We sell gantry robot modules from a catalogue, mostly to small machine shops and the integrators who serve them. What they keep asking for is the vertical axis: a motor-driven linear module that sits on the gantry's carriage and lifts a gripper in and out of a machine. I need 1,000 mm of stroke, 29 kg of gripper and part, at least 0.75 m/s, 3 m/s² upward and 810 N of continuous thrust. The gripper should come back within 0.2 mm, while the gantry itself starts and stops at 2 m/s². When it's up, no part of our axis may hang more than 100 mm below the carriage's top face. If it overruns at full speed it must stop without leaving its guides. Bearings should last 20,000 hours in a dry indoor cell, with greasing on site and no dismantling.

The carriage has a flat, level top with six M8 threads, two rows 40 mm apart at 80 mm pitch, and two 8 mm dowel holes 160 mm apart. It ends 40 mm past the last pair. Grippers take four M8 on 55 x 80 mm and two 8 mm dowels 80 mm apart, and a 25 mm bundle of hose and cable has to reach them without hanging loose outside. Customers add their own 750 W servo with a brake: 2.39 N m, 3,000 rpm, 70 mm pilot, four M5 on a 90 mm circle, 19 mm shaft. Without the servo, stay within 1.5 m long, 400 x 280 mm across and 28 kg, so two people can hang it.

We'll build 300 a year in small lots, and I'd like parts and labour under €1,500. We're a milling and turning shop. We can't grind gear teeth, and there's €5,000 at most for tooling.

# The design

**What the axis has to carry**

1. **Lifting.** I allow 15 kg for the moving part of the axis. With 29 kg of payload, lifting at 3 m/s² takes 44 × (9.81 + 3) = 564 N, so the 810 N continuous rating governs the drive.

2. **Swinging.** The worst case is full reach while the gantry brakes at 2 m/s². The payload gives 58 N, and I take its centre 100 mm below the tool face, 1.2 m from the lower guides. The beam adds 30 N at 0.44 m. Together that is 83 N m.

**Keeping the space under the gantry clear**

3. **The beam moves and the drive stays.** A fixed beam with a moving carriage would leave over a metre hanging below the gantry, and the servo would travel too. A beam that slides through a fixed housing leaves its tool face 55 mm below the carriage's top when raised. The price is headroom above.

**Turning 2.39 N m into 810 N**

4. **Rack and pinion.** A directly driven ball screw needs a lead of at least 15 mm for 0.75 m/s at 3,000 rpm, and at most 2π × 2.39 × 0.9 / 810 = 16.7 mm for the thrust. A 16 mm lead fits, but it turns at 2,800 rpm, and I estimate that a 20 mm screw 1.2 m long whirls near 1,800. A thicker screw adds mass and cost. A belt is cheap, but if it breaks the load falls, whatever the motor's brake does.

5. **Ratio 10:1, 25 teeth.** The pitch radius is 25 × 6.667 / 2π = 26.5 mm. At 90 % efficiency the thrust is 2.39 × 10 × 0.9 / 0.02653 = 811 N, and the speed is 300 rpm × 166.7 mm = 0.83 m/s. With 26 teeth the thrust drops to 780 N; a 5:1 gearbox halves it.

6. **Bought helical racks, module 2.** We can't grind teeth, so hardened and ground racks come from a catalogue. The 21 mm of shared face overlaps by 21 × tan 19.53° / 6.667 = 1.1 pitches, which keeps the mesh smooth. One 1,000 mm rack can't cover 1,010 mm between stops, so a 240 mm piece follows it. Each is pinned 32 mm from the joint, so the aluminium beam can grow away from there.

7. **An inline planetary gearbox with taper roller output bearings.** A right-angle unit would fold the servo alongside but costs more, and the inline one fits the 280 mm limit. The mesh hangs 40.7 mm beyond the nearer bearing's load centre, with 26.6 mm between centres. A tooth load of about 0.87 kN becomes 0.87 × 67.3 / 26.6 = 2.2 kN there, or 2.3 kN with the teeth's axial push, against a rating of 27 kN.

**Guiding a long arm from a short box**

8. **Two size 15 rails on opposite faces, four blocks.** A single rail would take all the twisting on its 15 mm width. The blocks stand 123 mm apart, so 83 N m puts 83 / 0.123 = 675 N on the upper pair and about 760 N on the lower, or 380 N a block. The teeth push some 40 mm off the beam's middle, which by estimate raises that to 0.7 kN. The blocks are rated at 11.4 kN.

9. **A hollow 50 x 56 mm beam in 6063-T6.** A solid bar would weigh 9.8 kg; the profile weighs about 5.9. Its duct and the 28 mm bores in the end blocks pass the tool's lines. Whether its extrusion die fits the tooling budget isn't known yet.

10. **One wall is the datum.** Two fixed walls would fight over the rails' spacing. Only the inner wall has a shoulder for its blocks and dowels to the plates. The outer wall's seats leave 0.5 mm on each side of the blocks, and its screws have 5.8 mm holes for M5.

**Hanging the box off the carriage's edge**

11. **Wedge-shaped plates on edge.** The beam must pass outside the carriage. A flat 10 mm plate 110 mm wide, free for 60 mm, would tilt 83,000 × 60 / (69,000 × 9,167) = 7.9 mrad, about 8 mm at the gripper. So the top and bottom plates run out over the carriage as two 10 mm ribs, some 160 mm deep at the nearest bolts. Their slanted side stays open for the M8 bolts.

12. **Flat plates screwed together.** A casting needs patterns and still needs every seat milled. Milling from solid starts with a 21 kg block to leave about 4 kg. Flat 6061-T6 plates suit our mills and the cost aim.

**Setting the mesh and stopping an overrun**

13. **The gearbox sits on its own slotted plate.** It slides square to the rack until the backlash is about 0.1 mm, then four M8 screws clamp it.

14. **Buffers of two heights.** With bare end blocks the rails would leave the wipers before anything touched. Polyurethane buffers 25 mm high at the top and 15 mm at the tool end touch 5 mm past the working stroke, with 12.8 mm of rail still beyond the wipers.

**Making**

- Beam: extruded and sawn; rail and rack seats milled in one set-up so that they are parallel.
- Top and bottom plates: laser-cut blanks, milled from both sides.
- Walls, mounting plate, gearbox plate, end blocks: milled from 6061-T6. All the aluminium parts that we make are anodised.
- Pinion: 42CrMo4, turned, broached, hobbed and induction hardened; only its bore is ground.
- End washer: C45, turned.
- Bought: racks, rails, blocks, gearbox with servo adapter, buffers, key, screws, dowels.

**Assembly and service**

1. Screw rails and long rack to the beam. Set the short rack with a gauge rack across the joint, then ream and pin both.
2. Slide on the blocks, nipples outward. Fit the inner wall, then the bottom plate with its screws snug.
3. Pass the mounting plate over the beam and screw it to the wall and bottom plate.
4. Fit the outer wall and top plate; tighten the outer blocks last.
5. Fit the gearbox plate, wind the gearbox and pinion into mesh, screw down the flange, then add the adapter.
6. Set backlash at the tightest place in the stroke.
7. Fit end blocks with their buffers, and square the tool faces with the M10 set screws.

Scallops in the mounting plate and channels in the walls let a 12 mm grease nozzle reach all four blocks. The axis carries no wiring of its own; a 30 mm hole in the top plate is there for the customer's cables.

**Check against the brief**

The model doesn't yet have the rail clamp or the cable chain called for below, and it still has the 50 x 56 mm beam, not a stiffer one.

- Stroke: met, 1,000 mm within 1,010 between buffers.
- Speed: met, 0.83 m/s against 0.75.
- Payload at 3 m/s²: met. The moving part comes to about 16 kg, 1 kg over my allowance, so it needs 45 × 12.81 = 576 N of the drive's 811 N.
- Thrust: 811 N at an assumed 90 % efficiency, with nothing to spare; to be tested. If it falls short, a 24-tooth pinion gives 4 % more thrust and still 0.80 m/s.
- Return within 0.2 mm: missed while the gantry brakes, when the beam alone bends 58 × 1,200³ / (3 × 69,000 × 490,000) = 1 mm; to be tested once the gantry stands still. Gravity keeps the teeth on one flank, as long as the beam isn't driven down faster than it would fall. A question to the buyer: may the gantry start and stop only with the gripper raised, where the reach is 0.2 m and the same sum gives under 0.01 mm? If not, a larger profile with thinner walls must make beam and rails together more than five times as stiff as this beam alone, since its own inertia and the guides' give come on top; merely scaled up, the beam would weigh 5.9 × √5 = 13 kg and break the 28 kg limit.
- Below the carriage: met, 55 mm of the 100 mm allowed.
- Overrun at full speed: to be tested. By estimate, a hit uses nearly all the 12.8 mm, and the buffer is then renewed. A free fall is beyond the buffers, and nothing prevents one if the servo's brake fails with the power off, or the gearbox breaks. A spring-applied clamp on a rail must therefore stop and hold the beam whenever it isn't driven, and the guard must keep people out whenever it is, as the clamp is open then; the clamp's force, well above 45 × 9.81 = 441 N, its room, supply line and cost have to be worked out before release.
- Bearing life: met by calculation for the guides and the gearbox's output; its planet and input bearings are to be confirmed with the supplier. The output bearings exceed 100,000 h: (27 / 2.3)^(10/3) × 10⁶ / (300 × 60) = 204,000 h before preload. At 0.7 kN a guide block runs (11.4 / 0.7)³ × 50 = 216,000 km; 20,000 h at full speed is 60,000 km.
- Greasing: met, with a nozzle of up to 12 mm.
- Carriage, gripper and servo fits: met. The carriage gets six M8 holes in rows 40 mm apart at 80 mm pitch and dowels 160 mm apart, and the end blocks pass 25 mm outside its edge. The gripper gets four M8 on 55 x 80 mm and dowels 80 mm apart; the servo a 70 mm pilot, four M5 on 90 mm and a 19 mm bore.
- Tool lines: met inside the beam, 28 mm for the 25 mm bundle; missed above it, as the moving loop from its upper end to the gantry needs a cable chain, which isn't included. The chain must be added to the axis before release, and whether its bend fits within 400 x 280 mm has to be worked out.
- Size: met without clamp and chain, 1,330 x 342 x 250 mm within 1,500 x 400 x 280; to be worked out with them.
- Mass: met by estimate, 22 to 24 kg without clamp and chain, which leaves 4 kg for them and any stiffer beam; to be weighed.
- Tooling: not costed. The beam's die is the one large item, and needs a quote to set against the €5,000.
- Cost: not costed. Flat plates, catalogue racks and an inline gearbox serve it, but parts and labour at 300 a year, clamp and chain included, must be added up against €1,500 before release.

Weak spots still open: rack and rails are bare, so the cell must be clean and guarded. Can the buyer promise that of every customer's cell? Where it isn't clean, the axis needs covers; the guard is needed in any case. The rack doesn't lock itself, so the servo's brake must hold about 1.2 N m. A servo peaking at three times its rating would give some 65 N m at a 40 N m gearbox, so the customer must limit its torque to 40 / 10 = 4 N m, and the manual has to say so.

design.py (build123d, millimetres) builds the pieces and their assembly, and ends with product, the parts list, where each made piece names the folder of its shop programs. Its other words: bodies: what moves as one, the first standing still; joins: how the copies of a body hold; joints: a tree, each at 0 in the pose drawn; stops: copies that meet at the end of a range; couples: gears, screws, belts and cables; order: each copy with the way it comes from, and how far; show: about six seconds of the product at work; stands: false if it is held, hung or bolted down; mounted: what a wall, door or bench holds; planet: wheels on a carrier; part_of: the larger machine; carries: the load of its use; yearly: how many are made in a year; spec: the ratings, loads, sizes and flows of such a product; lead: screwed in along its way; tools: tool points with their payload; tolerances: datums, sizes and fits that matter, by piece. Part 1 of 2:

FILE: design.py
"""Rack-and-pinion lifting axis for a gantry robot: a beam on two ball guides, driven through a planetary gearbox."""

from math import acos, cos, degrees, pi, radians, sin, tan

from build123d import *


# Screws: coarse pitch, tap drill, clearance hole, counterbore (across, deep), head and key
PITCH = {3: 0.5, 4: 0.7, 5: 0.8, 6: 1, 8: 1.25, 10: 1.5}
TAP_DRILL = {3: 2.5, 4: 3.3, 5: 4.2, 6: 5, 8: 6.8, 10: 8.5}
CLEARANCE = {3: 3.4, 4: 4.5, 5: 5.5, 6: 6.6, 8: 9}
COUNTERBORE = {4: (7.5, 4.5), 5: (9.5, 5.5), 6: (11, 8), 8: (14, 5)}
HEAD = {4: 7, 5: 8.5, 6: 10, 8: 13}
HEX_KEY = {4: 3, 5: 4, 6: 5, 8: 6}
DRILL_POINT = 118
TAP_RUN_OUT = 2  # pitches of drilled hole under a blind thread
REAM_RUN_OUT = 0.5
REAM_STOCK = 0.2
EDGE = 0.5  # chamfer on the plates' edges
LEAD_IN = 0.5

# Beam
AXIS_Z = 60
BEAM_X = -9  # the beam's middle from the pinion
BEAM_L = 1300  # its ends lie in the end blocks
BEAM_W = 50
BEAM_H = 56
BEAM_EDGE = 2
DUCT = [(9.5, -22), (9.5, -14.5), (17, -7), (17, 3.5), (5.5, 15), (5.5, 21)]  # half of the duct for tool lines
DUCT_R = 2
RAIL_SEAT = 1
RACK_SEAT = 2
SEAT_PLAY = 0.5  # rails and racks lie against one side of their grooves
RACK_THREAD_DEEP = 10.5
FLAG_XS = (-561, -546, 546, 561)  # for limit flags that point outward; an M4 head here stops 14.5 short of the pinion as the buffer touches
FLAG_Y = 11
SPARE_THREAD = 4
SPARE_DEEP = 8

# Profile rails and blocks, size 15
RAIL_L = 1220
RAIL_W = 15
RAIL_H = 15
RAIL_WAIST = 11
RAIL_TRACK = (6.75, 8.7, 10.2, 12)  # heights at which the ball track turns
RAIL_EDGE = 0.75
RAIL_PITCH = 60
RAIL_HOLES = 21
RAIL_SINK = (7.5, 5.3)
RAIL_SCREW = (4, 16)
GUIDE_H = 28
GUIDE_GAP = 4.3
GUIDE_PLAY = 0.05
BLOCK_W = 34
BLOCK_L = 39.4
BLOCK_HOLES = 26
BLOCK_THREAD_DEEP = 5
BLOCK_SCREW = (4, 10)
BLOCK_SINK = (7.5, 4.1)
BLOCK_SPAN = 123
CAP_L = 8
CAP_INSET = 0.5
WIPER_L = 3
WIPER_INSET = 1
CAP_SCREW = (3, 16)
CAP_SCREW_AT = (12, 12)
CAP_THREAD_DEEP = 7
BUTTON_HEAD = (5.7, 1.65, 2)  # across, high, key
NIPPLE_Z = 21
NIPPLE_AF = 6
NIPPLE_D = 4
NIPPLE_L = 6
NIPPLE_SHANK = 10
NOZZLE_WAY = 14  # room in walls and mounting plate for a grease nozzle of up to 12
RAIL_Y = BEAM_W / 2 - RAIL_SEAT
RAIL_XS = [RAIL_PITCH * (i - (RAIL_HOLES - 1) / 2) for i in range(RAIL_HOLES)]
BLOCK_XS = (-BLOCK_SPAN / 2, BLOCK_SPAN / 2)

# Helical racks, right hand: catalogue lengths, hardened, straightened, and ground on sides and flanks
MODULE = 2
PRESSURE_ANGLE = 20
TOOTH_PITCH = 20 / 3  # along the rack
HELIX = degrees(acos(pi * MODULE / TOOTH_PITCH))
RACK_W = 24
RACK_H = 24
LONG_RACK_L = 1000
SHORT_RACK_L = 240
RACK_X = -611  # the long rack's start from the beam's middle
RACK_Y = -19.5  # the racks' back
RACK_HOLE_Y = 8
RACK_HOLE_PITCH = 125
RACK_HOLE = 7  # lets a length slide 0.5 either way into pitch
RACK_EDGE = 1.5
RACK_SCREW = (6, 25)
RACK_PIN_HOLE = 5.7  # as sold
RACK_DOWEL = (6, 24)  # one on each side of the joint, reamed in once its pitch is set; the beam may grow away from them
RACK_DOWEL_END = 32
RACK_DOWEL_DEEP = 9  # in the beam
RACK_RELIEF = 0.1  # off each slanted end
RACK_Z = AXIS_Z + BEAM_H / 2 - RACK_SEAT
LONG_RACK_SCREWS = [RACK_HOLE_PITCH * (i + 0.5) for i in range(8)]
SHORT_RACK_SCREWS = LONG_RACK_SCREWS[:2]
LONG_RACK_PIN_HOLES = [RACK_DOWEL_END, LONG_RACK_L / 2]
RACK_SCREW_XS = [RACK_X + x for x in LONG_RACK_SCREWS] + [RACK_X + LONG_RACK_L + x for x in SHORT_RACK_SCREWS]
RACK_DOWEL_XS = [RACK_X + LONG_RACK_L + side * RACK_DOWEL_END for side in (-1, 1)]

# Pinion, left hand
PINION_TEETH = 25
PINION_FACE = 25
PINION_L = 39
PINION_Z = 89
PINION_HUB_D = 36
PINION_HUB_R = 1
PINION_RECESS = (28, 6.5)
BACKLASH = 0.1
KEY = (6, 28)  # DIN 6885 A 6 x 6 x 28
KEY_EDGE = 0.3
KEY_SEAT = 3.5
KEYWAY_TO = 12.8
WASHER_D = 26
WASHER_T = 6
PINION_SCREW = (6, 20)
SUNK_HEAD = (13.44, 4)  # ISO 10642 M6: across, key
PINION_R = PINION_TEETH * TOOTH_PITCH / (2 * pi)
PINION_Y = RACK_Y + RACK_W - MODULE + PINION_R

# End blocks
END_W = 70
END_H = 120
END_T = 35
END_EDGE = 1
END_BORE = 28
SOCKET_DEEP = 20
SOCKET_PLAY = 1
SOCKET_R = 5.5
END_SCREW = (8, 20)
END_SCREW_SPAN = 35
END_SINK = (17.5, 9)
END_THREAD_DEEP = 18
TOOL_HOLES = (55, 80)
TOOL_THREAD = 8
TOOL_THREAD_DEEP = 16
TOOL_DOWEL = 8
TOOL_DOWEL_DEEP = 12
END_SPARE_AT = (0, 50)
TRIM_SCREW = (10, 10)  # opposed pairs bear on the beam and turn the tool face by a degree either way
TRIM_SPAN = 20
TRIM_KEY = 5

# Stop buffers on the end blocks' inner faces, under the beam
BUFFER_D = 20
BUFFER_HS = (15, 25)
BUFFER_EDGE = 1
BUFFER_BASE = 1.5
BUFFER_STUD = (6, 10)
BUFFER_THREAD_DEEP = 12
BUFFER_AT = (0, -39)

# Housing
BOX_L = 200
BOX_W = 124
BOX_H = 110
BOX_Z = 18
PLATE_T = 10
WALL_T = 12
WEDGE_Y = -260
WEDGE_TIP = 5
PLATE_SCREW = (5, 16)
PLATE_HOLE = 5.8  # ISO 273 coarse: the outer wall takes its place from the guide blocks
PLATE_THREAD_DEEP = 13
INNER_SCREW_XS = (-90, -55, -25, 25, 55, 90)
OUTER_SCREW_XS = (-90, -35, 35, 90)
WALL_DOWEL = (5, 12)  # the inner wall is the datum, the outer one floats on its screws
WALL_DOWEL_XS = {1: (-72, 72), -1: (-40, 40)}  # upper and lower edge: the wall fits one way up only
WALL_DOWEL_DEEP = 7.5
PLATE_DOWEL_DEEP = 5
DOWEL_SLOT = 7  # top and bottom plate slide on their dowels until their edges seat on the mounting plate
BLOCK_SEAT = (68, 35)
SEAT_R = 3.5
PINION_POCKET = (46, 9, 86.5)  # long, deep, lower edge above the floor
PINION_POCKET_R = 6
PINION_HOLE = 60
WALL_SPARES = [(15, 21), (26, 26), (86, 26), (95, 21)]  # from the wall's middle and the rail, mirrored
WALL_SPARE_THREAD = 6
MOUTH_YS = (-30, 30)
MOUTH_SPAN = 45
SLANT_HOLE = (3, 6, 15)  # thread, deep, from the wedge's tip
CABLE_HOLE = 30
CABLE_HOLE_AT = (-40, -125)
BRACKET_Y = -85
BRACKET_SPAN = 60
BRACKET_THREAD = 8
BRACKET_DOWEL = 8
WALL_H = BOX_H - 2 * PLATE_T
WALL_Y = (BOX_W - WALL_T) / 2
WALL_Z = BOX_Z + BOX_H / 2
TOP_Z = BOX_Z + BOX_H
GUIDE_V = AXIS_Z - WALL_Z  # the rail from the wall's middle
BLOCK_SEAT_DEEP = RAIL_Y + GUIDE_H - (WALL_Y - WALL_T / 2)
DATUM_SEAT_V = GUIDE_V + (BLOCK_SEAT[1] - BLOCK_W) / 2  # only the inner wall has a shoulder; the outer blocks have 0.5 on each side
WEDGE = [(-BOX_L / 2, WEDGE_Y), (WEDGE_TIP - BOX_L / 2, WEDGE_Y), (BOX_L / 2, -BOX_W / 2), (BOX_L / 2, BOX_W / 2), (-BOX_L / 2, BOX_W / 2)]
SLANT = (Vector(WEDGE[2]) - Vector(WEDGE[1])).normalized()
SLANT_FACE = Plane(Vector(*WEDGE[1], PLATE_T / 2) + SLANT * SLANT_HOLE[2], z_dir=(SLANT.Y, -SLANT.X, 0))

# Mounting plate
MOUNT_Y = -270
MOUNT_BOLT = 8
MOUNT_BOLT_YS = (-260, -180, -100)
MOUNT_BOLT_SPAN = 40
MOUNT_DOWEL = 8
MOUNT_SCREW = (4, 16)
MOUNT_THREAD_DEEP = 12
MOUNT_SCREW_YS = [25 - 50 * i for i in range(6)]
MOUNT_PIN_YS = (0, -200)  # two dowels in the bottom plate's edge locate it, in a hole and a slot
WINDOW = (98, 86)
WINDOW_V = -1
WINDOW_R = 8

# Gearbox plate
ADJUSTER_L = 124
ADJUSTER_W = 82
ADJUSTER_T = 12
ADJUSTER_CORNER = 1
SLOTS = (107, 50)
SLOT_L = 25
SLOT_W = 8.4  # ISO 273 fine, which leaves the bare heads a wide seat
SLOT_SET = -7  # where the screws stand in the slots with the teeth in mesh
CLAMP_SCREW = (8, 20)  # 10 N m; its tip stays clear of the outer wall
FLANGE_SCREW = (6, 20)
GEARBOX_Z = TOP_Z + ADJUSTER_T

# Planetary gearbox, frame 80, 10:1; heights from its output flange's face
FLANGE_W = 81
FLANGE_T = 9
FLANGE_CORNER = 2
FLANGE_CIRCLE = 100
PILOT = (60, 11)
FIT = 0.02
RUN = 0.05
CASE_D = 80
RING_Z = (26, 50)
INPUT_D = 86
INPUT_CONE = 7
ADAPTER_Z = (81, 86, 110)
ADAPTER_W = 80
ADAPTER_CORNER = 2.5
ADAPTER_BORE = 66
ADAPTER_SPIGOT = 60
ADAPTER_SCREW = (5, 25)
ADAPTER_SCREW_AT = (37, 36, 97)  # radius, angle, seat
MOTOR_PILOT = (70, 8)  # 80 mm servo flange: pilot 70, four M5 on a 90 circle, shaft 19
MOTOR_CIRCLE = 90
MOTOR_THREAD = (5, 12)
MOTOR_SHAFT = (19, 31)
ACCESS_D = 8
COLLAR_D = 44
COLLAR_Z = (88, 100)
COLLAR_SCREW = (5, 16)
COLLAR_SCREW_AT = (15, 8)  # from the axis, seat from the slit
SLIT = 1.5
SLIT_ANGLE = -10

# Inside the gearbox
SHAFT_D = 20
SHAFT_Z = (-44, -12)
SHAFT_THREAD_DEEP = 18
# Two taper roller bearings back to back, C 27 kN and C0 32.5 kN, with their load centres 26.6 apart and the mesh 40.7 below the nearer one.
# The rated thrust puts 2.3 kN on that one, which lasts over 100,000 h at 300 rpm; the servo's peak puts 7 kN on it.
OUTPUT_BEARING = (25, 31, 47, 15)  # 32005: bore, land, outside, width
OUTPUT_CUP = (37.4, 11.5, 16)  # its outer ring: bore at the back, width, raceway's angle
OUTPUT_BEARING_ZS = (12, 15)  # the outer rings' backs, on either side of the housing's shoulder
OUTPUT_NUT = (35, 8, 1.5)  # across, high, pitch: it preloads the bearings, and the seal runs on it
NUT_PIN_HOLE = (2.5, 3)
OUTPUT_SEAL_Z = -10.5
INPUT_BEARING = (30, 38, 55, 13)  # 6006
INPUT_BEARING_Z = 59
INPUT_SEAL_Z = 75
SEAL_T = 5
SEAL_WALL = 1.5
SEAL_GRIP = (0.6, 0.15)  # lip on the shaft, rim in the bore
SHOULDER = 3
CIRCLIP_T = 1.2
CIRCLIP_GROOVE = 0.6
CIRCLIP_PLAY = 0.1
SPIGOT_D = 56
CASE_SCREW = (4, 50)
CASE_SCREW_AT = (34, 81, 68)
STAGE_MODULE = 0.5
SUN_TEETH = 12
PLANET_TEETH = 48
RING_TEETH = SUN_TEETH + 2 * PLANET_TEETH
STAGE_SHIFT = 0.3
STAGE_BACKLASH = 0.02
PLANETS = 3
PLANET_W = 12
PLANET_PIN = 8
NEEDLE_D = 1.5
CARRIER_D = 50
CARRIER_Z = (31, 36, 49, 53)
CARRIER_BORE = 12
POST = (6, 21)  # across, from the axis
SUN_SHANK = (10, 54, 66)  # across, from, to
HUB_Z = (55, 84)
HUB_NECK = 24
OUTPUT_NUT_Z = OUTPUT_BEARING_ZS[0] - OUTPUT_BEARING[3] - OUTPUT_NUT[1]
INPUT_CLIP_Z = INPUT_BEARING_Z + INPUT_BEARING[3] + CIRCLIP_PLAY
KEY_PLANE = Plane((SHAFT_D / 2 - KEY_SEAT, 0, sum(SHAFT_Z) / 2), (0, 0, 1), (1, 0, 0))
RATIO = 1 + RING_TEETH / SUN_TEETH
PLANET_R = STAGE_MODULE * (SUN_TEETH + PLANET_TEETH) / 2
PLANET_Z = (CARRIER_Z[1] + CARRIER_Z[2] - PLANET_W) / 2

# Travel, from buffer to buffer
CLEAR_L = BEAM_L - 2 * SOCKET_DEEP
STROKE = (BOX_L / 2 + BUFFER_HS[1] - CLEAR_L / 2 - BEAM_X, CLEAR_L / 2 - BUFFER_HS[0] - BOX_L / 2 - PLATE_T - BEAM_X)
MM_PER_DEGREE = radians(PINION_R)

# Estimated ratings, upright, with the buyer's 750 W servo; lifting beam and payload at 3 m/s2 takes about 570 N
SERVO_NM = 2.39
SERVO_RPM = 3000
THRUST_N = 810
PAYLOAD_KG = 29
WORKING_STROKE = 1000

ON = (Align.CENTER, Align.CENTER, Align.MIN)
UNDER = (Align.CENTER, Align.CENTER, Align.MAX)


def corners(length, width, x=0, y=0):
    return [(x + i * length / 2, y + j * width / 2) for i, j in ((-1, -1), (1, -1), (1, 1), (-1, 1))]


def polar(radius, angle):
    return radius * cos(radians(angle)), radius * sin(radians(angle))


def circle_of(radius, count, start):
    return [polar(radius, start + 360 * i / count) for i in range(count)]


# Hole patterns
PLATE_SCREWS = [(x, -WALL_Y) for x in INNER_SCREW_XS] + [(x, WALL_Y) for x in reversed(OUTER_SCREW_XS)]
PLATE_DOWELS = {side: [(x, -WALL_Y) for x in xs] for side, xs in WALL_DOWEL_XS.items()}
BLOCK_SCREWS = [p for x in BLOCK_XS for p in corners(BLOCK_HOLES, BLOCK_HOLES, x, GUIDE_V)]
WALL_SPARE_HOLES = sorted((side * x, GUIDE_V + v) for x, v in WALL_SPARES for side in (-1, 1))
CAP_SCREWS = [(side * CAP_SCREW_AT[0], CAP_SCREW_AT[1]) for side in (-1, 1)]
MOUTH_VS = (-MOUTH_SPAN / 2, MOUTH_SPAN / 2)
BRACKET_HOLES = [(CABLE_HOLE_AT[0] + side * BRACKET_SPAN / 2, BRACKET_Y) for side in (-1, 1)]
CLAMP_SCREWS = corners(*SLOTS, 0, round(PINION_Y) + SLOT_SET)
FLANGE_SCREWS = circle_of(FLANGE_CIRCLE / 2, 4, 45)
MOUNT_BOLTS = [(y, side * MOUNT_BOLT_SPAN / 2) for y in MOUNT_BOLT_YS for side in (-1, 1)]
MOUNT_DOWELS = [(MOUNT_BOLT_YS[0], 0), (MOUNT_BOLT_YS[-1], 0)]
MOUNT_SCREWS = [(y, side * (BOX_H - PLATE_T) / 2) for side in (-1, 1) for y in MOUNT_SCREW_YS[::side]]
MOUNT_PINS = [(y, (PLATE_T - BOX_H) / 2) for y in MOUNT_PIN_YS]
EDGE_PINS = [(-BOX_L / 2, y, PLATE_T / 2) for y in MOUNT_PIN_YS]
NIPPLES = [(side * (RAIL_Y + NIPPLE_Z), GUIDE_V) for side in (-1, 1)]
NOZZLE_WAYS = [(side * BOX_L / 2, GUIDE_V) for side in (-1, 1)]
MOUNT_WALL_SCREWS = corners(2 * WALL_Y, MOUTH_SPAN)
TOOL_DOWELS = [(0, side * TOOL_HOLES[1] / 2) for side in (-1, 1)]


def facing(way, points):
    """Places on a face that looks the given way."""
    return [Plane(p, z_dir=way).location for p in points]


def level(z, points):
    return [(x, y, z) for x, y in points]


def point_length(d):
    return d / 2 / tan(radians(DRILL_POINT / 2))


def turned(outline):
    """A solid of revolution about z, from (radius, height) corners."""
    with BuildPart() as part:
        with BuildSketch(Plane.XZ):
            Polygon(*outline, align=None)
        revolve(axis=Axis.Z)
    return part.part


def blind_hole(d, deep, drill, drilled, lead_in=0):
    mouth = [(d / 2 + lead_in, 0), (d / 2, -lead_in)] if lead_in else [(d / 2, 0)]
    return turned([(0, 0), *mouth, (d / 2, -deep), (drill / 2, -deep), (drill / 2, -drilled), (0, -drilled - point_length(drill))])


def tapped_hole(d, deep):
    return blind_hole(d, deep, TAP_DRILL[d], deep + TAP_RUN_OUT * PITCH[d])


def dowel_hole(d, deep):
    return blind_hole(d, deep, d - REAM_STOCK, deep + REAM_RUN_OUT, LEAD_IN)


def fitted_bore(d, deep):
    """A through bore with a lead-in at each mouth."""
    r = d / 2
    return turned([(0, 0), (r + LEAD_IN, 0), (r, -LEAD_IN), (r, LEAD_IN - deep), (r + LEAD_IN, -deep), (0, -deep)])


def counterbored(d, hole=None):
    CounterBoreHole((hole or CLEARANCE[d]) / 2, COUNTERBORE[d][0] / 2, COUNTERBORE[d][1])


def disc(d, z0, z1, mode=Mode.ADD):
    with Locations((0, 0, z0)):
        Cylinder(d / 2, z1 - z0, align=ON, mode=mode)


def gear_section(module, teeth, helix=0, shift=0, thinner=0, tip=1, root=1.25):
    """Involute teeth in the plane square to the axis, one of them centred on +x."""
    pitch_r = module * teeth / 2 / cos(radians(helix))
    slope = tan(radians(PRESSURE_ANGLE)) / cos(radians(helix))
    base_r = pitch_r / (1 + slope**2) ** 0.5
    tip_r, root_r = pitch_r + module * (tip + shift), pitch_r - module * (root - shift)
    start_r = max(base_r, root_r)

    def involute(r):
        return tan(acos(base_r / r)) - acos(base_r / r)

    def half(r):
        return degrees(pi / 2 / teeth + (shift * module * slope - thinner / 2) / pitch_r + involute(pitch_r) - involute(max(r, base_r)))

    radii = [start_r + (tip_r - start_r) * (i / 4) ** 1.5 for i in range(5)]
    with BuildSketch() as section:
        with BuildLine():
            for a in (360 * i / teeth for i in range(teeth)):
                for side in (-1, 1):
                    Spline(*[polar(r, a + side * half(r)) for r in radii])
                    if root_r < base_r:
                        Line(polar(root_r, a + side * half(root_r)), polar(base_r, a + side * half(base_r)))
                ThreePointArc(polar(tip_r, a - half(tip_r)), polar(tip_r, a), polar(tip_r, a + half(tip_r)))
                ThreePointArc(polar(root_r, a + half(root_r)), polar(root_r, a + 180 / teeth), polar(root_r, a + 360 / teeth - half(root_r)))
        make_face()
    return section.sketch


# ---------------------------------------------------------------- the moving beam

DUCT_OUTLINE = DUCT + [(-y, z) for y, z in reversed(DUCT)]


def make_beam():
    with BuildPart() as beam:
        with BuildSketch(Plane.YZ) as section:
            Rectangle(BEAM_W, BEAM_H)
            chamfer(section.vertices(), BEAM_EDGE)
        extrude(amount=BEAM_L / 2, both=True)
        with BuildSketch(Plane.YZ) as duct:
            Polygon(*DUCT_OUTLINE, align=None)
            fillet(duct.vertices(), DUCT_R)
        extrude(amount=BEAM_L / 2, both=True, mode=Mode.SUBTRACT)
        with BuildSketch(Plane.YZ):  # seats of the rails and the racks
            with Locations((-BEAM_W / 2, SEAT_PLAY / 2), (BEAM_W / 2, SEAT_PLAY / 2)):
                Rectangle(2 * RAIL_SEAT, RAIL_W + SEAT_PLAY)
            with Locations((RACK_Y, BEAM_H / 2)):
                Rectangle(RACK_W + SEAT_PLAY, 2 * RACK_SEAT, align=(Align.MIN, Align.CENTER))
        extrude(amount=BEAM_L / 2, both=True, mode=Mode.SUBTRACT)
        with Locations(facing((0, 1, 0), [(x, 0, 0) for x in RAIL_XS])):
            Hole(RAIL_SCREW[0] / 2, BEAM_W)
        seat = BEAM_H / 2 - RACK_SEAT
        with Locations([(x, RACK_Y + RACK_HOLE_Y, seat) for x in RACK_SCREW_XS]):
            add(tapped_hole(RACK_SCREW[0], RACK_THREAD_DEEP), mode=Mode.SUBTRACT)
        with Locations([(x, RACK_Y + RACK_HOLE_Y, seat) for x in RACK_DOWEL_XS]):  # drilled and reamed through the racks
            add(blind_hole(RACK_DOWEL[0], RACK_DOWEL_DEEP, RACK_PIN_HOLE, RACK_DOWEL_DEEP + REAM_RUN_OUT), mode=Mode.SUBTRACT)
        with Locations([(x, FLAG_Y, BEAM_H / 2) for x in FLAG_XS]):
            add(tapped_hole(SPARE_THREAD, SPARE_DEEP), mode=Mode.SUBTRACT)
        for side in (-1, 1):
            with Locations(facing((side, 0, 0), [(side * BEAM_L / 2, y, z) for y, z in corners(END_SCREW_SPAN, END_SCREW_SPAN)])):
                add(tapped_hole(END_SCREW[0], END_THREAD_DEEP), mode=Mode.SUBTRACT)
    return beam.part


def make_end_block():
    """The socket for the beam opens at z = 0; the tool face is on top."""
    with BuildPart() as block:
        Box(END_W, END_H, END_T, align=ON)
        chamfer(block.edges().filter_by(Axis.Z), END_EDGE)
        chamfer(block.edges().filter_by(Plane.XY), END_EDGE)
        with BuildSketch():
            RectangleRounded(BEAM_W + 2 * SOCKET_PLAY, BEAM_H + 2 * SOCKET_PLAY, SOCKET_R)
        extrude(amount=SOCKET_DEEP, mode=Mode.SUBTRACT)
        chamfer(block.faces().sort_by(Axis.Z)[0].inner_wires()[0].edges(), LEAD_IN)
        with Locations((0, 0, END_T)):
            CounterSinkHole(END_BORE / 2, END_BORE / 2 + LEAD_IN, counter_sink_angle=90)
            with Locations(corners(END_SCREW_SPAN, END_SCREW_SPAN)):
                CounterBoreHole(CLEARANCE[END_SCREW[0]] / 2, END_SINK[0] / 2, END_SINK[1])
            with Locations(corners(*TOOL_HOLES)):
                add(tapped_hole(TOOL_THREAD, TOOL_THREAD_DEEP), mode=Mode.SUBTRACT)
            with Locations(TOOL_DOWELS):
                add(dowel_hole(TOOL_DOWEL, TOOL_DOWEL_DEEP), mode=Mode.SUBTRACT)
        with Locations(facing((0, 0, -1), level(0, [BUFFER_AT]))):
            add(tapped_hole(BUFFER_STUD[0], BUFFER_THREAD_DEEP), mode=Mode.SUBTRACT)
        with Locations(facing((0, 0, -1), level(0, [END_SPARE_AT]))):
            add(tapped_hole(SPARE_THREAD, SPARE_DEEP), mode=Mode.SUBTRACT)
        with Locations(facing((1, 0, 0), [(0, side * TRIM_SPAN / 2, SOCKET_DEEP / 2) for side in (-1, 1)])):
            Hole(TRIM_SCREW[0] / 2)
    return block.part


# ---------------------------------------------------------------- the housing


def dowel_slot():
    """It opens at z = 0 and runs along x."""
    with BuildPart() as slot:
        with BuildSketch():
            SlotOverall(DOWEL_SLOT + 2 * LEAD_IN, WALL_DOWEL[0] + 2 * LEAD_IN)
        extrude(amount=-LEAD_IN, taper=45)
        with BuildSketch():
            SlotOverall(DOWEL_SLOT, WALL_DOWEL[0])
        extrude(amount=-PLATE_DOWEL_DEEP)
    return slot.part


def wedge_plate(outside):
    """What top and bottom plate share. outside is 1 if the screws' heads are on top, -1 if underneath."""
    outer_z, inner_z = (PLATE_T, 0)[::outside]
    with BuildPart() as plate:
        with BuildSketch():
            Polygon(*WEDGE, align=None)
        extrude(amount=PLATE_T)
        chamfer(plate.edges().filter_by(Plane.XY), EDGE)
        with Locations(facing((0, 0, outside), level(outer_z, PLATE_SCREWS))):
            counterbored(PLATE_SCREW[0], PLATE_HOLE)
        with Locations([Plane(p, (1, 0, 0), (0, 0, -outside)) for p in level(inner_z, PLATE_DOWELS[outside])]):
            add(dowel_slot(), mode=Mode.SUBTRACT)
        with Locations(facing((-1, 0, 0), [(-BOX_L / 2, y, PLATE_T / 2) for y in MOUNT_SCREW_YS])):
            add(tapped_hole(MOUNT_SCREW[0], MOUNT_THREAD_DEEP), mode=Mode.SUBTRACT)
        with Locations(facing((1, 0, 0), [(BOX_L / 2, y, PLATE_T / 2) for y in MOUTH_YS])):
            add(tapped_hole(SPARE_THREAD, SPARE_DEEP), mode=Mode.SUBTRACT)
        with Locations(SLANT_FACE):
            add(tapped_hole(*SLANT_HOLE[:2]), mode=Mode.SUBTRACT)
    return plate.part


def make_top_plate():
    with BuildPart() as plate:
        add(wedge_plate(1))
        with Locations((0, PINION_Y, PLATE_T)):
            add(fitted_bore(PINION_HOLE, PLATE_T), mode=Mode.SUBTRACT)
        with Locations((*CABLE_HOLE_AT, PLATE_T)):
            add(fitted_bore(CABLE_HOLE, PLATE_T), mode=Mode.SUBTRACT)
        with Locations((CABLE_HOLE_AT[0], BRACKET_Y, PLATE_T)):
            add(fitted_bore(BRACKET_DOWEL, PLATE_T), mode=Mode.SUBTRACT)
        with Locations(BRACKET_HOLES):
            Hole(BRACKET_THREAD / 2)
        with Locations(CLAMP_SCREWS):
            Hole(CLAMP_SCREW[0] / 2)
    return plate.part


def make_bottom_plate():
    with BuildPart() as plate:
        add(wedge_plate(-1))
        with Locations(facing((-1, 0, 0), EDGE_PINS)):
            add(dowel_hole(WALL_DOWEL[0], WALL_DOWEL_DEEP), mode=Mode.SUBTRACT)
    return plate.part


def wall(screw_xs, seat_v):
    """What both walls share. The guide blocks' side lies on z = 0, and y points up in the product."""
    with BuildPart() as plate:
        Box(BOX_L, WALL_H, WALL_T, align=ON)
        chamfer(plate.edges().filter_by(Plane.XY), EDGE)
        with BuildSketch():
            with Locations([(x, seat_v) for x in BLOCK_XS]):
                RectangleRounded(*BLOCK_SEAT, SEAT_R)
            with Locations(NOZZLE_WAYS):
                RectangleRounded(2 * NOZZLE_WAY, NOZZLE_WAY, SEAT_R)
        extrude(amount=BLOCK_SEAT_DEEP, mode=Mode.SUBTRACT)
        with Locations(level(WALL_T, BLOCK_SCREWS)):
            CounterBoreHole(CLEARANCE[BLOCK_SCREW[0]] / 2, BLOCK_SINK[0] / 2, BLOCK_SINK[1])
        with Locations(WALL_SPARE_HOLES):
            Hole(WALL_SPARE_THREAD / 2)
        for side in (-1, 1):
            with Locations(facing((0, side, 0), [(x, side * WALL_H / 2, WALL_T / 2) for x in screw_xs])):
                add(tapped_hole(PLATE_SCREW[0], PLATE_THREAD_DEEP), mode=Mode.SUBTRACT)
        with Locations(facing((-1, 0, 0), [(-BOX_L / 2, v, WALL_T / 2) for v in MOUTH_VS]) + facing((1, 0, 0), [(BOX_L / 2, v, WALL_T / 2) for v in MOUTH_VS])):
            add(tapped_hole(PLATE_SCREW[0], PLATE_THREAD_DEEP), mode=Mode.SUBTRACT)
    return plate.part


def make_inner_wall():
    with BuildPart() as plate:
        add(wall(INNER_SCREW_XS, DATUM_SEAT_V))
        for side in (-1, 1):
            with Locations(facing((0, side, 0), [(x, side * WALL_H / 2, WALL_T / 2) for x in WALL_DOWEL_XS[side]])):
                add(dowel_hole(WALL_DOWEL[0], WALL_DOWEL_DEEP), mode=Mode.SUBTRACT)
    return plate.part


def make_outer_wall():
    length, deep, lower_edge = PINION_POCKET
    with BuildPart() as plate:
        add(wall(OUTER_SCREW_XS, GUIDE_V))
        with BuildSketch():  # room for the pinion, open at the top
            with Locations((0, lower_edge - WALL_Z)):
                RectangleRounded(length, WALL_H, PINION_POCKET_R, align=(Align.CENTER, Align.MIN))
        extrude(amount=deep, mode=Mode.SUBTRACT)
    return plate.part


def make_mounting_plate():
    """The face for the gantry's carriage lies on z = 0; x runs across the beam."""
    with BuildPart() as plate:
        with Locations((MOUNT_Y, 0)):
            Box(BOX_W / 2 - MOUNT_Y, BOX_H, PLATE_T, align=(Align.MIN, Align.CENTER, Align.MIN))
        with BuildSketch():
            with Locations((0, WINDOW_V)):
                RectangleRounded(*WINDOW, WINDOW_R)
            with Locations(NIPPLES):
                Circle(NOZZLE_WAY / 2)
        extrude(amount=PLATE_T, mode=Mode.SUBTRACT)
        chamfer(plate.edges().group_by(Axis.Z)[0] + plate.edges().group_by(Axis.Z)[-1], EDGE)
        with Locations(level(PLATE_T, MOUNT_BOLTS)):
            counterbored(MOUNT_BOLT)
        with Locations(level(PLATE_T, MOUNT_DOWELS)):
            add(fitted_bore(MOUNT_DOWEL, PLATE_T), mode=Mode.SUBTRACT)
        hole_at, slot_at = level(PLATE_T, MOUNT_PINS)
        with Locations(hole_at):
            add(dowel_hole(WALL_DOWEL[0], PLATE_DOWEL_DEEP), mode=Mode.SUBTRACT)
        with Locations(slot_at):
            add(dowel_slot(), mode=Mode.SUBTRACT)
        with Locations(facing((0, 0, -1), level(0, MOUNT_SCREWS))):
            counterbored(MOUNT_SCREW[0])
        with Locations(facing((0, 0, -1), level(0, MOUNT_WALL_SCREWS))):
            counterbored(PLATE_SCREW[0], PLATE_HOLE)
    return plate.part


def make_gearbox_plate():
    with BuildPart() as plate:
        Box(ADJUSTER_L, ADJUSTER_W, ADJUSTER_T, align=ON)
        chamfer(plate.edges().filter_by(Axis.Z), ADJUSTER_CORNER)
        chamfer(plate.edges().filter_by(Plane.XY), EDGE)
        with Locations((0, 0, ADJUSTER_T)):
            add(fitted_bore(PILOT[0], ADJUSTER_T), mode=Mode.SUBTRACT)
        with Locations(FLANGE_SCREWS):
            Hole(FLANGE_SCREW[0] / 2)
        with BuildSketch():  # the slots set the mesh
            with Locations(corners(*SLOTS)):
                SlotOverall(SLOT_L, SLOT_W, rotation=90)
        extrude(amount=ADJUSTER_T, mode=Mode.SUBTRACT)
    return plate.part


# ---------------------------------------------------------------- the pinion

PINION_TWIST = -degrees(tan(radians(HELIX)) / PINION_R)  # degrees a millimetre of face


def make_pinion():
    with BuildPart() as pinion:
        section = gear_section(MODULE, PINION_TEETH, HELIX, thinner=BACKLASH).face()
        add(Solid.extrude_linear_with_rotation(section, (0, 0, 0), (0, 0, PINION_FACE), PINION_TWIST * PINION_FACE))
        disc(PINION_HUB_D, PINION_FACE, PINION_L)
        chamfer(pinion.edges().sort_by(Axis.Z)[-1], EDGE)
        fillet([e for e in pinion.edges().filter_by(GeomType.CIRCLE) if abs(e.radius - PINION_HUB_D / 2) < FIT and e.center().Z < PINION_FACE + FIT], PINION_HUB_R)
        disc(PINION_RECESS[0], 0, PINION_RECESS[1], Mode.SUBTRACT)
        with Locations((0, 0, PINION_L)):
            CounterSinkHole(SHAFT_D / 2, SHAFT_D / 2 + LEAD_IN, counter_sink_angle=90)
        Box(KEYWAY_TO, KEY[0], PINION_L, align=(Align.MIN, Align.CENTER, Align.MIN), mode=Mode.SUBTRACT)  # DIN 6885 keyway
    return pinion.part


def make_end_washer():
    with BuildPart() as washer:
        disc(WASHER_D, 0, WASHER_T)
        chamfer(washer.edges().filter_by(GeomType.CIRCLE), EDGE)
        with Locations((0, 0, WASHER_T)):
            CounterSinkHole(CLEARANCE[PINION_SCREW[0]] / 2, SUNK_HEAD[0] / 2, counter_sink_angle=90)
    return washer.part


def make_key():
    with BuildPart() as key:
        with BuildSketch():
            SlotOverall(KEY[1], KEY[0])
        extrude(amount=KEY[0])
        chamfer(key.faces().sort_by(Axis.Z)[0].edges() + key.faces().sort_by(Axis.Z)[-1].edges(), KEY_EDGE)
    return key.part


# ---------------------------------------------------------------- bought: the racks


def rack(length, screws, dowel_x, pin_holes=(), square_end=False):
    """Its back lies on y = 0 and its seat on z = 0. A slanted end runs along the middle of a gap, so that lengths follow in pitch."""
    slope = tan(radians(PRESSURE_ANGLE)) / cos(radians(HELIX))
    root_y = RACK_W - 2.25 * MODULE
    foot, crest = TOOTH_PITCH / 4 + 1.25 * MODULE * slope, TOOTH_PITCH / 4 - MODULE * slope
    tooth = [(foot, root_y), (crest, RACK_W), (-crest, RACK_W), (-foot, root_y)]
    whole = length + 2 * TOOTH_PITCH * square_end
    first, last = RACK_RELIEF, whole - RACK_RELIEF
    teeth = [(whole - TOOTH_PITCH * (i + 0.5) + x, y) for i in range(round(whole / TOOTH_PITCH)) for x, y in tooth]
    with BuildPart() as bar:
        with BuildSketch():
            Polygon((first, 0), (last, 0), (last, root_y), *teeth, (first, root_y), align=None)
        extrude(amount=RACK_H / cos(radians(HELIX)), dir=(-sin(radians(HELIX)), 0, cos(radians(HELIX))))
        if square_end:
            split(bisect_by=Plane.YZ.offset(length), keep=Keep.BOTTOM)
        chamfer(bar.edges().group_by(Axis.Y)[0].sort_by(Axis.Z)[0], EDGE)  # clears the corner of its seat
        chamfer(bar.edges().group_by(Axis.Y)[0].sort_by(Axis.Z)[-1], RACK_EDGE)
        chamfer([bar.edges().group_by(Axis.Z)[-1].filter_by(Axis.Y).sort_by(Axis.X)[i] for i in (0, -1)[:2 - square_end]], EDGE)
        with Locations([(x, RACK_HOLE_Y, RACK_H) for x in screws]):
            counterbored(RACK_SCREW[0], RACK_HOLE)
        with Locations([(x, RACK_HOLE_Y, RACK_H) for x in (*pin_holes, dowel_x)]):
            add(fitted_bore(RACK_PIN_HOLE, RACK_H), mode=Mode.SUBTRACT)
        with Locations((dowel_x, RACK_HOLE_Y, RACK_H)):
            Hole(RACK_DOWEL[0] / 2)
    return bar.part


def make_long_rack():
    return rack(LONG_RACK_L, LONG_RACK_SCREWS, LONG_RACK_L - RACK_DOWEL_END, LONG_RACK_PIN_HOLES)


def make_short_rack():
    return rack(SHORT_RACK_L, SHORT_RACK_SCREWS, RACK_DOWEL_END, square_end=True)


# ---------------------------------------------------------------- bought: the guides


def rail_section(play=0):
    wide, waist, top = RAIL_W / 2 + play, RAIL_WAIST / 2 + play, RAIL_H + play
    half = [(wide, 0), *zip((wide, waist, waist, wide), RAIL_TRACK), (wide, top - RAIL_EDGE), (wide - RAIL_EDGE, top)]
    with BuildSketch(Plane.YZ) as section:
        Polygon(*half, *[(-y, z) for y, z in reversed(half)], align=None)
    return section.sketch


def make_rail():
    with BuildPart() as rail:
        extrude(rail_section(), amount=RAIL_L / 2, both=True)
        chamfer(rail.edges().filter_by(Plane.YZ), LEAD_IN)  # leads the wipers on
        with Locations([(x, 0, RAIL_H) for x in RAIL_XS]):
            CounterBoreHole(CLEARANCE[RAIL_SCREW[0]] / 2, RAIL_SINK[0] / 2, RAIL_SINK[1])
    return rail.part


def saddle(length, inset):
    """A length of a guide block, astride the rail; its balls are left out"""
    with BuildPart() as part:
        with Locations((0, 0, GUIDE_GAP)):
            Box(length, BLOCK_W - 2 * inset, GUIDE_H - GUIDE_GAP - inset, align=ON)
        chamfer(part.edges().filter_by(Axis.X), EDGE)
        extrude(rail_section(GUIDE_PLAY), amount=length, both=True, mode=Mode.SUBTRACT)
    return part.part


def make_guide_block():
    with BuildPart() as block:
        add(saddle(BLOCK_L, 0))
        with Locations(level(GUIDE_H, corners(BLOCK_HOLES, BLOCK_HOLES))):
            add(tapped_hole(BLOCK_SCREW[0], BLOCK_THREAD_DEEP), mode=Mode.SUBTRACT)
        with Locations(facing((1, 0, 0), [(side * BLOCK_L / 2, y, z) for side in (-1, 1) for y, z in CAP_SCREWS])):
            Hole(CAP_SCREW[0] / 2, CAP_THREAD_DEEP)
    return block.part


def block_end(length, inset):
    with BuildPart() as end:
        add(saddle(length, inset))
        with Locations(facing((1, 0, 0), [(0, 0, NIPPLE_Z)])):
            Hole(NIPPLE_D / 2)
        with Locations(facing((1, 0, 0), [(0, y, z) for y, z in CAP_SCREWS])):
            Hole(CLEARANCE[CAP_SCREW[0]] / 2)
    return end.part


def make_return_cap():
    return block_end(CAP_L, CAP_INSET)


def make_wiper():
    return block_end(WIPER_L, WIPER_INSET)


def make_grease_nipple():
    with BuildPart() as nipple:
        with BuildSketch():
            RegularPolygon(NIPPLE_AF / 2, 6, major_radius=False)
        extrude(amount=NIPPLE_L / 3)
        disc(NIPPLE_D, -NIPPLE_SHANK, NIPPLE_L)
        fillet(nipple.edges().sort_by(Axis.Z)[-1], NIPPLE_D / 4)
        Hole(NIPPLE_D / 8)
    return nipple.part


# ---------------------------------------------------------------- bought: the buffers


def make_buffer_stud():
    with BuildPart() as stud:
        disc(BUFFER_D, 0, BUFFER_BASE)
        disc(BUFFER_STUD[0], -BUFFER_STUD[1], 0)
        chamfer(stud.edges().sort_by(Axis.Z)[0], LEAD_IN)
    return stud.part


def buffer(high):
    with BuildPart() as pad:
        disc(BUFFER_D, BUFFER_BASE, high)
        fillet(pad.edges().sort_by(Axis.Z)[-1], BUFFER_EDGE)
    return pad.part


def make_lower_buffer():
    return buffer(BUFFER_HS[0])


def make_upper_buffer():
    return buffer(BUFFER_HS[1])


# ---------------------------------------------------------------- bought: the gearbox


def make_gearbox_output_housing():
    _, _, seat_d, width = OUTPUT_BEARING
    with BuildPart() as housing:
        Box(FLANGE_W, FLANGE_W, FLANGE_T, align=ON)
        chamfer(housing.edges().filter_by(Axis.Z), FLANGE_CORNER)
        disc(CASE_D, FLANGE_T, RING_Z[0])
        disc(SPIGOT_D, RING_Z[0], OUTPUT_BEARING_ZS[1] + width)
        disc(PILOT[0] - FIT, -PILOT[1], 0)
        chamfer(housing.edges().sort_by(Axis.Z)[0], LEAD_IN)
        Hole(seat_d / 2 - SHOULDER)
        disc(seat_d, -PILOT[1], OUTPUT_BEARING_ZS[0], Mode.SUBTRACT)
        disc(seat_d, OUTPUT_BEARING_ZS[1], OUTPUT_BEARING_ZS[1] + width, Mode.SUBTRACT)
        with Locations(FLANGE_SCREWS):
            Hole(CLEARANCE[FLANGE_SCREW[0]] / 2)
        with Locations(circle_of(CASE_SCREW_AT[0], 4, CASE_SCREW_AT[1])):
            disc(CASE_SCREW[0], CASE_SCREW_AT[2] - CASE_SCREW[1] - SHOULDER, RING_Z[0], Mode.SUBTRACT)
    return housing.part


def make_gearbox_ring_gear():
    with BuildPart() as ring:
        disc(CASE_D, *RING_Z)
        gaps = gear_section(STAGE_MODULE, RING_TEETH, shift=-STAGE_SHIFT, thinner=-STAGE_BACKLASH, tip=1.25, root=0.9)
        extrude(gaps.rotate(Axis.Z, RING_ANGLE), amount=RING_Z[1], dir=(0, 0, 1), mode=Mode.SUBTRACT)
        disc(SPIGOT_D, RING_Z[0], CARRIER_Z[0], Mode.SUBTRACT)
        with Locations(circle_of(CASE_SCREW_AT[0], 4, CASE_SCREW_AT[1])):
            Hole(CLEARANCE[CASE_SCREW[0]] / 2)
    return ring.part


def make_gearbox_input_housing():
    seat_r, spigot_r, low, high = INPUT_BEARING[2] / 2, (ADAPTER_SPIGOT - FIT) / 2, RING_Z[1], ADAPTER_Z[0]
    with BuildPart() as housing:
        add(turned([(seat_r, low), (CASE_D / 2, low), (INPUT_D / 2, low + INPUT_CONE), (INPUT_D / 2, high - EDGE), (INPUT_D / 2 - EDGE, high),
                    (spigot_r, high), (spigot_r, high + SHOULDER - LEAD_IN), (spigot_r - LEAD_IN, high + SHOULDER), (seat_r, high + SHOULDER), (seat_r, INPUT_BEARING_Z),
                    (seat_r - SHOULDER, INPUT_BEARING_Z), (seat_r - SHOULDER, HUB_Z[0]), (seat_r, HUB_Z[0])]))
        disc(2 * (seat_r + CIRCLIP_GROOVE), INPUT_CLIP_Z, INPUT_CLIP_Z + CIRCLIP_T, Mode.SUBTRACT)
        with Locations(level(high, circle_of(CASE_SCREW_AT[0], 4, CASE_SCREW_AT[1]))):
            CounterBoreHole(CLEARANCE[CASE_SCREW[0]] / 2, (HEAD[CASE_SCREW[0]] + EDGE) / 2, high - CASE_SCREW_AT[2])
        with Locations(circle_of(ADAPTER_SCREW_AT[0], 4, ADAPTER_SCREW_AT[1])):
            disc(ADAPTER_SCREW[0], ADAPTER_SCREW_AT[2] - ADAPTER_SCREW[1] - SHOULDER, high, Mode.SUBTRACT)
    return housing.part


def make_gearbox_adapter():
    low, neck, top = ADAPTER_Z
    with BuildPart() as adapter:
        with Locations((0, 0, neck)):
            Box(ADAPTER_W, ADAPTER_W, top - neck, align=ON)
        chamfer(adapter.edges().filter_by(Axis.Z), ADAPTER_CORNER)
        chamfer(adapter.edges().group_by(Axis.Z)[-1], EDGE)
        add(turned([(0, low), (INPUT_D / 2, low), (INPUT_D / 2, neck - SHOULDER), (ADAPTER_W / 2 - EDGE, neck), (0, neck)]))
        disc(ADAPTER_BORE, neck, top, Mode.SUBTRACT)
        with Locations((0, 0, top)):
            CounterBoreHole(ADAPTER_SPIGOT / 2, MOTOR_PILOT[0] / 2, MOTOR_PILOT[1])
            Cone(MOTOR_PILOT[0] / 2, MOTOR_PILOT[0] / 2 + LEAD_IN, LEAD_IN, align=UNDER, mode=Mode.SUBTRACT)
            with Locations(circle_of(MOTOR_CIRCLE / 2, 4, 45)):
                Hole(MOTOR_THREAD[0] / 2, MOTOR_THREAD[1])
            with Locations(circle_of(ADAPTER_SCREW_AT[0], 4, ADAPTER_SCREW_AT[1])):
                CounterBoreHole(CLEARANCE[ADAPTER_SCREW[0]] / 2, COUNTERBORE[ADAPTER_SCREW[0]][0] / 2, top - ADAPTER_SCREW_AT[2])
        for side in (-1, 1):  # a key reaches the collar's screws here
            with Locations(facing((side, 0, 0), [(side * ADAPTER_W / 2, -side * COLLAR_SCREW_AT[0], sum(COLLAR_Z) / 2)])):
                Hole(ACCESS_D / 2, ADAPTER_W / 2)
    return adapter.part


def make_gearbox_output_shaft():
    """The shaft with its planet carrier and pins."""
    journal, _, _, width = OUTPUT_BEARING
    with BuildPart() as shaft:
        disc(SHAFT_D - FIT, *SHAFT_Z)
        chamfer(shaft.edges().sort_by(Axis.Z)[0], LEAD_IN)
        disc(journal, SHAFT_Z[1], CARRIER_Z[0])
        disc(journal + 2 * SHOULDER, OUTPUT_BEARING_ZS[1] + width, CARRIER_Z[0])
        disc(CARRIER_D, *CARRIER_Z[:2])
        with Locations(circle_of(PLANET_R, PLANETS, 0)):
            disc(PLANET_PIN - RUN, *CARRIER_Z[1:3])
        with Locations(circle_of(POST[1], PLANETS, 180 / PLANETS)):
            disc(POST[0], *CARRIER_Z[1:3])
        disc(CARRIER_D, *CARRIER_Z[2:])
        disc(CARRIER_BORE, *CARRIER_Z[2:], Mode.SUBTRACT)
        with BuildSketch(KEY_PLANE):
            SlotOverall(KEY[1], KEY[0])
        extrude(amount=KEY[0], mode=Mode.SUBTRACT)
        disc(PINION_SCREW[0], SHAFT_Z[0], SHAFT_Z[0] + SHAFT_THREAD_DEEP, Mode.SUBTRACT)
    return shaft.part


def make_gearbox_planet():
    with BuildPart() as planet:
        extrude(gear_section(STAGE_MODULE, PLANET_TEETH, shift=-STAGE_SHIFT, thinner=STAGE_BACKLASH), amount=PLANET_W, dir=(0, 0, 1))
        Hole(PLANET_PIN / 2 + NEEDLE_D)
    return planet.part


def ring_part(bore, outside, width):
    with BuildPart() as ring:
        disc(outside, 0, width)
        Hole(bore / 2)
    return ring.part


def make_gearbox_needle_bearing():
    return ring_part(PLANET_PIN, PLANET_PIN + 2 * NEEDLE_D, CARRIER_Z[2] - CARRIER_Z[1] - 2 * RUN)


def make_gearbox_sun():
    with BuildPart() as sun:
        teeth = gear_section(STAGE_MODULE, SUN_TEETH, shift=STAGE_SHIFT, thinner=STAGE_BACKLASH)
        extrude(Pos(0, 0, PLANET_Z) * teeth, amount=SUN_SHANK[1] - PLANET_Z, dir=(0, 0, 1))
        disc(*SUN_SHANK)
    return sun.part


def make_gearbox_input_hub():
    journal = INPUT_BEARING[0]
    with BuildPart() as hub:
        disc(journal, *HUB_Z)
        disc(journal, INPUT_CLIP_Z, INPUT_CLIP_Z + CIRCLIP_T, Mode.SUBTRACT)
        disc(journal - 2 * CIRCLIP_GROOVE, *HUB_Z)
        disc(journal + 2 * SHOULDER, HUB_Z[0], INPUT_BEARING_Z)
        disc(HUB_NECK, HUB_Z[1], COLLAR_Z[1])
        disc(*SUN_SHANK, Mode.SUBTRACT)
        with Locations((0, 0, COLLAR_Z[1])):
            CounterSinkHole(MOTOR_SHAFT[0] / 2, MOTOR_SHAFT[0] / 2 + LEAD_IN, MOTOR_SHAFT[1], 90)
            Box(journal, SLIT, COLLAR_Z[1] - HUB_Z[1], align=UNDER, mode=Mode.SUBTRACT)
    return hub.part


def make_gearbox_collar_half():
    off, seat = COLLAR_SCREW_AT
    with BuildPart() as collar:
        disc(COLLAR_D, *COLLAR_Z)
        chamfer(collar.edges().filter_by(GeomType.CIRCLE), EDGE)
        disc(HUB_NECK, *COLLAR_Z, Mode.SUBTRACT)
        split(bisect_by=Plane((0, SLIT / 2, 0), z_dir=(0, 1, 0)))
        with Locations(facing((0, 1, 0), [(off, COLLAR_D / 2, sum(COLLAR_Z) / 2)])):
            CounterBoreHole(CLEARANCE[COLLAR_SCREW[0]] / 2, (HEAD[COLLAR_SCREW[0]] + EDGE) / 2, COLLAR_D / 2 - seat)
        with Locations(facing((0, 1, 0), [(-off, 0, sum(COLLAR_Z) / 2)])):
            Hole(COLLAR_SCREW[0] / 2)
    return collar.part


def inner_ring(bore, land, outside, width):
    return ring_part(bore, land, width)


def outer_ring(bore, land, outside, width):
    """With its balls and shields"""
    return ring_part(land + RUN, outside, width)


def raceway(play=0):
    bore, width, angle = OUTPUT_CUP
    return [((bore - play) / 2 + z * tan(radians(angle)), z) for z in (0, width)]


def make_output_bearing_inner_ring():
    """With its rollers and cage"""
    bore, land, _, width = OUTPUT_BEARING
    return turned([(bore / 2, 0), *raceway(RUN), (land / 2 + SHOULDER, width), (bore / 2, width)])


def make_output_bearing_outer_ring():
    return turned([*raceway()[::-1], (OUTPUT_BEARING[2] / 2, 0), (OUTPUT_BEARING[2] / 2, OUTPUT_CUP[1])])


def make_output_lock_nut():
    across, high, _ = OUTPUT_NUT
    with BuildPart() as nut:
        add(ring_part(OUTPUT_BEARING[0], across, high))
        chamfer(nut.edges().filter_by(GeomType.CIRCLE).group_by(SortBy.RADIUS)[-1], LEAD_IN)
        with Locations(circle_of((across + OUTPUT_BEARING[0]) / 4, 2, 0)):
            disc(NUT_PIN_HOLE[0], 0, NUT_PIN_HOLE[1], Mode.SUBTRACT)
    return nut.part


def make_input_bearing_inner_ring():
    return inner_ring(*INPUT_BEARING)


def make_input_bearing_outer_ring():
    return outer_ring(*INPUT_BEARING)

def lip_seal(shaft_d, bore_d):
    """Its back lies on z = 0, and it opens toward the grease."""
    lip, rim, t = shaft_d / 2 - SEAL_GRIP[0], bore_d / 2 + SEAL_GRIP[1], SEAL_WALL
    return turned([(lip + t, 0), (rim, 0), (rim, SEAL_T), (rim - t, SEAL_T), (rim - t, t), (lip + 2 * t, t), (lip + t, SEAL_T), (lip, SEAL_T), (lip, SEAL_T - t / 2)])


def make_output_seal():
    return lip_seal(OUTPUT_NUT[0], OUTPUT_BEARING[2])


def make_input_seal():
    return lip_seal(INPUT_BEARING[0], INPUT_BEARING[2])


def circlip(bore, outside):
    with BuildPart() as clip:
        add(ring_part(bore, outside, CIRCLIP_T))
        Box(outside, SHOULDER, CIRCLIP_T, align=(Align.MIN, Align.CENTER, Align.MIN), mode=Mode.SUBTRACT)
    return clip.part


def make_hub_circlip():
    return circlip(INPUT_BEARING[0] - 2 * CIRCLIP_GROOVE, INPUT_BEARING[0] + 2 * SHOULDER)


def make_bore_circlip():
    return circlip(INPUT_BEARING[2] - 2 * SHOULDER, INPUT_BEARING[2] + 2 * CIRCLIP_GROOVE)


# ---------------------------------------------------------------- bought: screws and dowels


def cap_screw(d, length):
    """ISO 4762."""
    with BuildPart() as screw:
        disc(HEAD[d], 0, d)
        disc(d, -length, 0)
        chamfer([screw.edges().sort_by(Axis.Z)[i] for i in (0, -1)], d / 10)
        with BuildSketch(Plane.XY.offset(d)):
            RegularPolygon(HEX_KEY[d] / 2, 6, major_radius=False)
        extrude(amount=-0.55 * d, mode=Mode.SUBTRACT)
    return screw.part


def dowel(d, length):
    """ISO 2338."""
    with BuildPart() as pin:
        disc(d, 0, length)
        chamfer(pin.edges().filter_by(GeomType.CIRCLE), d / 10)
    return pin.part


def make_trim_screw():
    """ISO 4026."""
    d, length = TRIM_SCREW
    with BuildPart() as screw:
        disc(d, -length, 0)
        chamfer(screw.edges().sort_by(Axis.Z)[0], EDGE)
        with BuildSketch():
            RegularPolygon(TRIM_KEY / 2, 6, major_radius=False)
        extrude(amount=-0.4 * d, mode=Mode.SUBTRACT)
    return screw.part


def make_wiper_screw():
    """ISO 7380."""
    across, high, key = BUTTON_HEAD
    with BuildPart() as screw:
        disc(across, 0, high)
        fillet(screw.edges().sort_by(Axis.Z)[-1], 0.85 * high)
        disc(CAP_SCREW[0], -CAP_SCREW[1], 0)
        with BuildSketch(Plane.XY.offset(high)):
            RegularPolygon(key / 2, 6, major_radius=False)
        extrude(amount=-0.6 * high, mode=Mode.SUBTRACT)
    return screw.part


def make_rail_screw():
    return cap_screw(*RAIL_SCREW)


def make_block_screw():
    return cap_screw(*BLOCK_SCREW)


def make_rack_screw():
    return cap_screw(*RACK_SCREW)


def make_end_screw():
    return cap_screw(*END_SCREW)


def make_plate_screw():
    return cap_screw(*PLATE_SCREW)


def make_mount_screw():
    return cap_screw(*MOUNT_SCREW)


def make_clamp_screw():
    return cap_screw(*CLAMP_SCREW)


def make_flange_screw():
    return cap_screw(*FLANGE_SCREW)


def make_pinion_screw():
    """ISO 10642."""
    (d, length), (across, key) = PINION_SCREW, SUNK_HEAD
    with BuildPart() as screw:
        Cone(d / 2, across / 2, (across - d) / 2, align=UNDER)
        disc(d, -length, 0)
        chamfer(screw.edges().sort_by(Axis.Z)[0], d / 10)
        with BuildSketch():
            RegularPolygon(key / 2, 6, major_radius=False)
        extrude(amount=-0.4 * d, mode=Mode.SUBTRACT)
    return screw.part


def make_gearbox_case_screw():
    return cap_screw(*CASE_SCREW)


def make_gearbox_adapter_screw():
    return cap_screw(*ADAPTER_SCREW)


def make_gearbox_collar_screw():
    return cap_screw(*COLLAR_SCREW)


def make_rack_dowel():
    return dowel(*RACK_DOWEL)


def make_wall_dowel():
    return dowel(*WALL_DOWEL)


# Teeth in mesh: the pinion takes its angle from the rack, and planets and ring theirs from carrier and sun
GAP_X = (BEAM_X + RACK_X - (PINION_Z - RACK_Z) * tan(radians(HELIX))) % TOOTH_PITCH
PINION_ANGLE = -90 + GAP_X / MM_PER_DEGREE
PLANET_PLACES = [PINION_ANGLE + 360 * i / PLANETS for i in range(PLANETS)]
PLANET_ANGLES = [a + (a - SLIT_ANGLE) * SUN_TEETH / PLANET_TEETH + 180 / PLANET_TEETH for a in PLANET_PLACES]
RING_ANGLE = PINION_ANGLE + (PLANET_ANGLES[0] - PINION_ANGLE) * PLANET_TEETH / RING_TEETH

if __name__ == "__main__":
    beam_at = Location((BEAM_X, 0, AXIS_Z))
    rack_at = Location((BEAM_X + RACK_X, RACK_Y, RACK_Z))
    rack_holes_at = Location((BEAM_X, RACK_Y + RACK_HOLE_Y, RACK_Z))
    guides_at = [Location((0, side * RAIL_Y, AXIS_Z), (-90 * side, 0, 0)) for side in (-1, 1)]
    blocks_at = [at * Location((x, 0, 0), (0, 0, 180 * (x < 0))) for at in guides_at for x in BLOCK_XS]
    ends_at = [beam_at * Plane((side * CLEAR_L / 2, 0, 0), (0, side, 0), (side, 0, 0)).location for side in (-1, 1)]
    walls_at = [Plane((0, side * (WALL_Y - WALL_T / 2), WALL_Z), (-side, 0, 0), (0, side, 0)).location for side in (-1, 1)]
    mount_at = Plane((-BOX_L / 2 - PLATE_T, 0, WALL_Z), (0, 1, 0), (1, 0, 0)).location
    gearbox_at = Location((0, PINION_Y, GEARBOX_Z))
    output_at = gearbox_at * Rot(0, 0, PINION_ANGLE)
    input_at = gearbox_at * Rot(0, 0, SLIT_ANGLE)
    pinion_at = Location((0, PINION_Y, PINION_Z), (0, 0, PINION_ANGLE))
    washer_at = pinion_at * Location((0, 0, PINION_RECESS[1]), (180, 0, 0))
    output_bearings_at = [Location((0, 0, z), (turn, 0, 0)) for z, turn in zip(OUTPUT_BEARING_ZS, (180, 0))]
    buffers_at = [at * Location((*BUFFER_AT, 0), (180, 0, 0)) for at in ends_at]
    planets_at = [gearbox_at * Location((*polar(PLANET_R, place), 0), (0, 0, angle)) for place, angle in zip(PLANET_PLACES, PLANET_ANGLES)]
    sunk = COUNTERBORE[PLATE_SCREW[0]][1]
    plate_screws_at = facing((0, 0, -1), level(BOX_Z + sunk, PLATE_SCREWS)) + facing((0, 0, 1), level(TOP_Z - sunk, PLATE_SCREWS))
    trim_screws_at = [at for side in (-1, 1) for at in facing((side, 0, 0), [(side * END_W / 2, v * TRIM_SPAN / 2, SOCKET_DEEP / 2) for v in (-1, 1)])]

    rail, guide_block, return_cap, wiper, nipple = make_rail(), make_guide_block(), make_return_cap(), make_wiper(), make_grease_nipple()
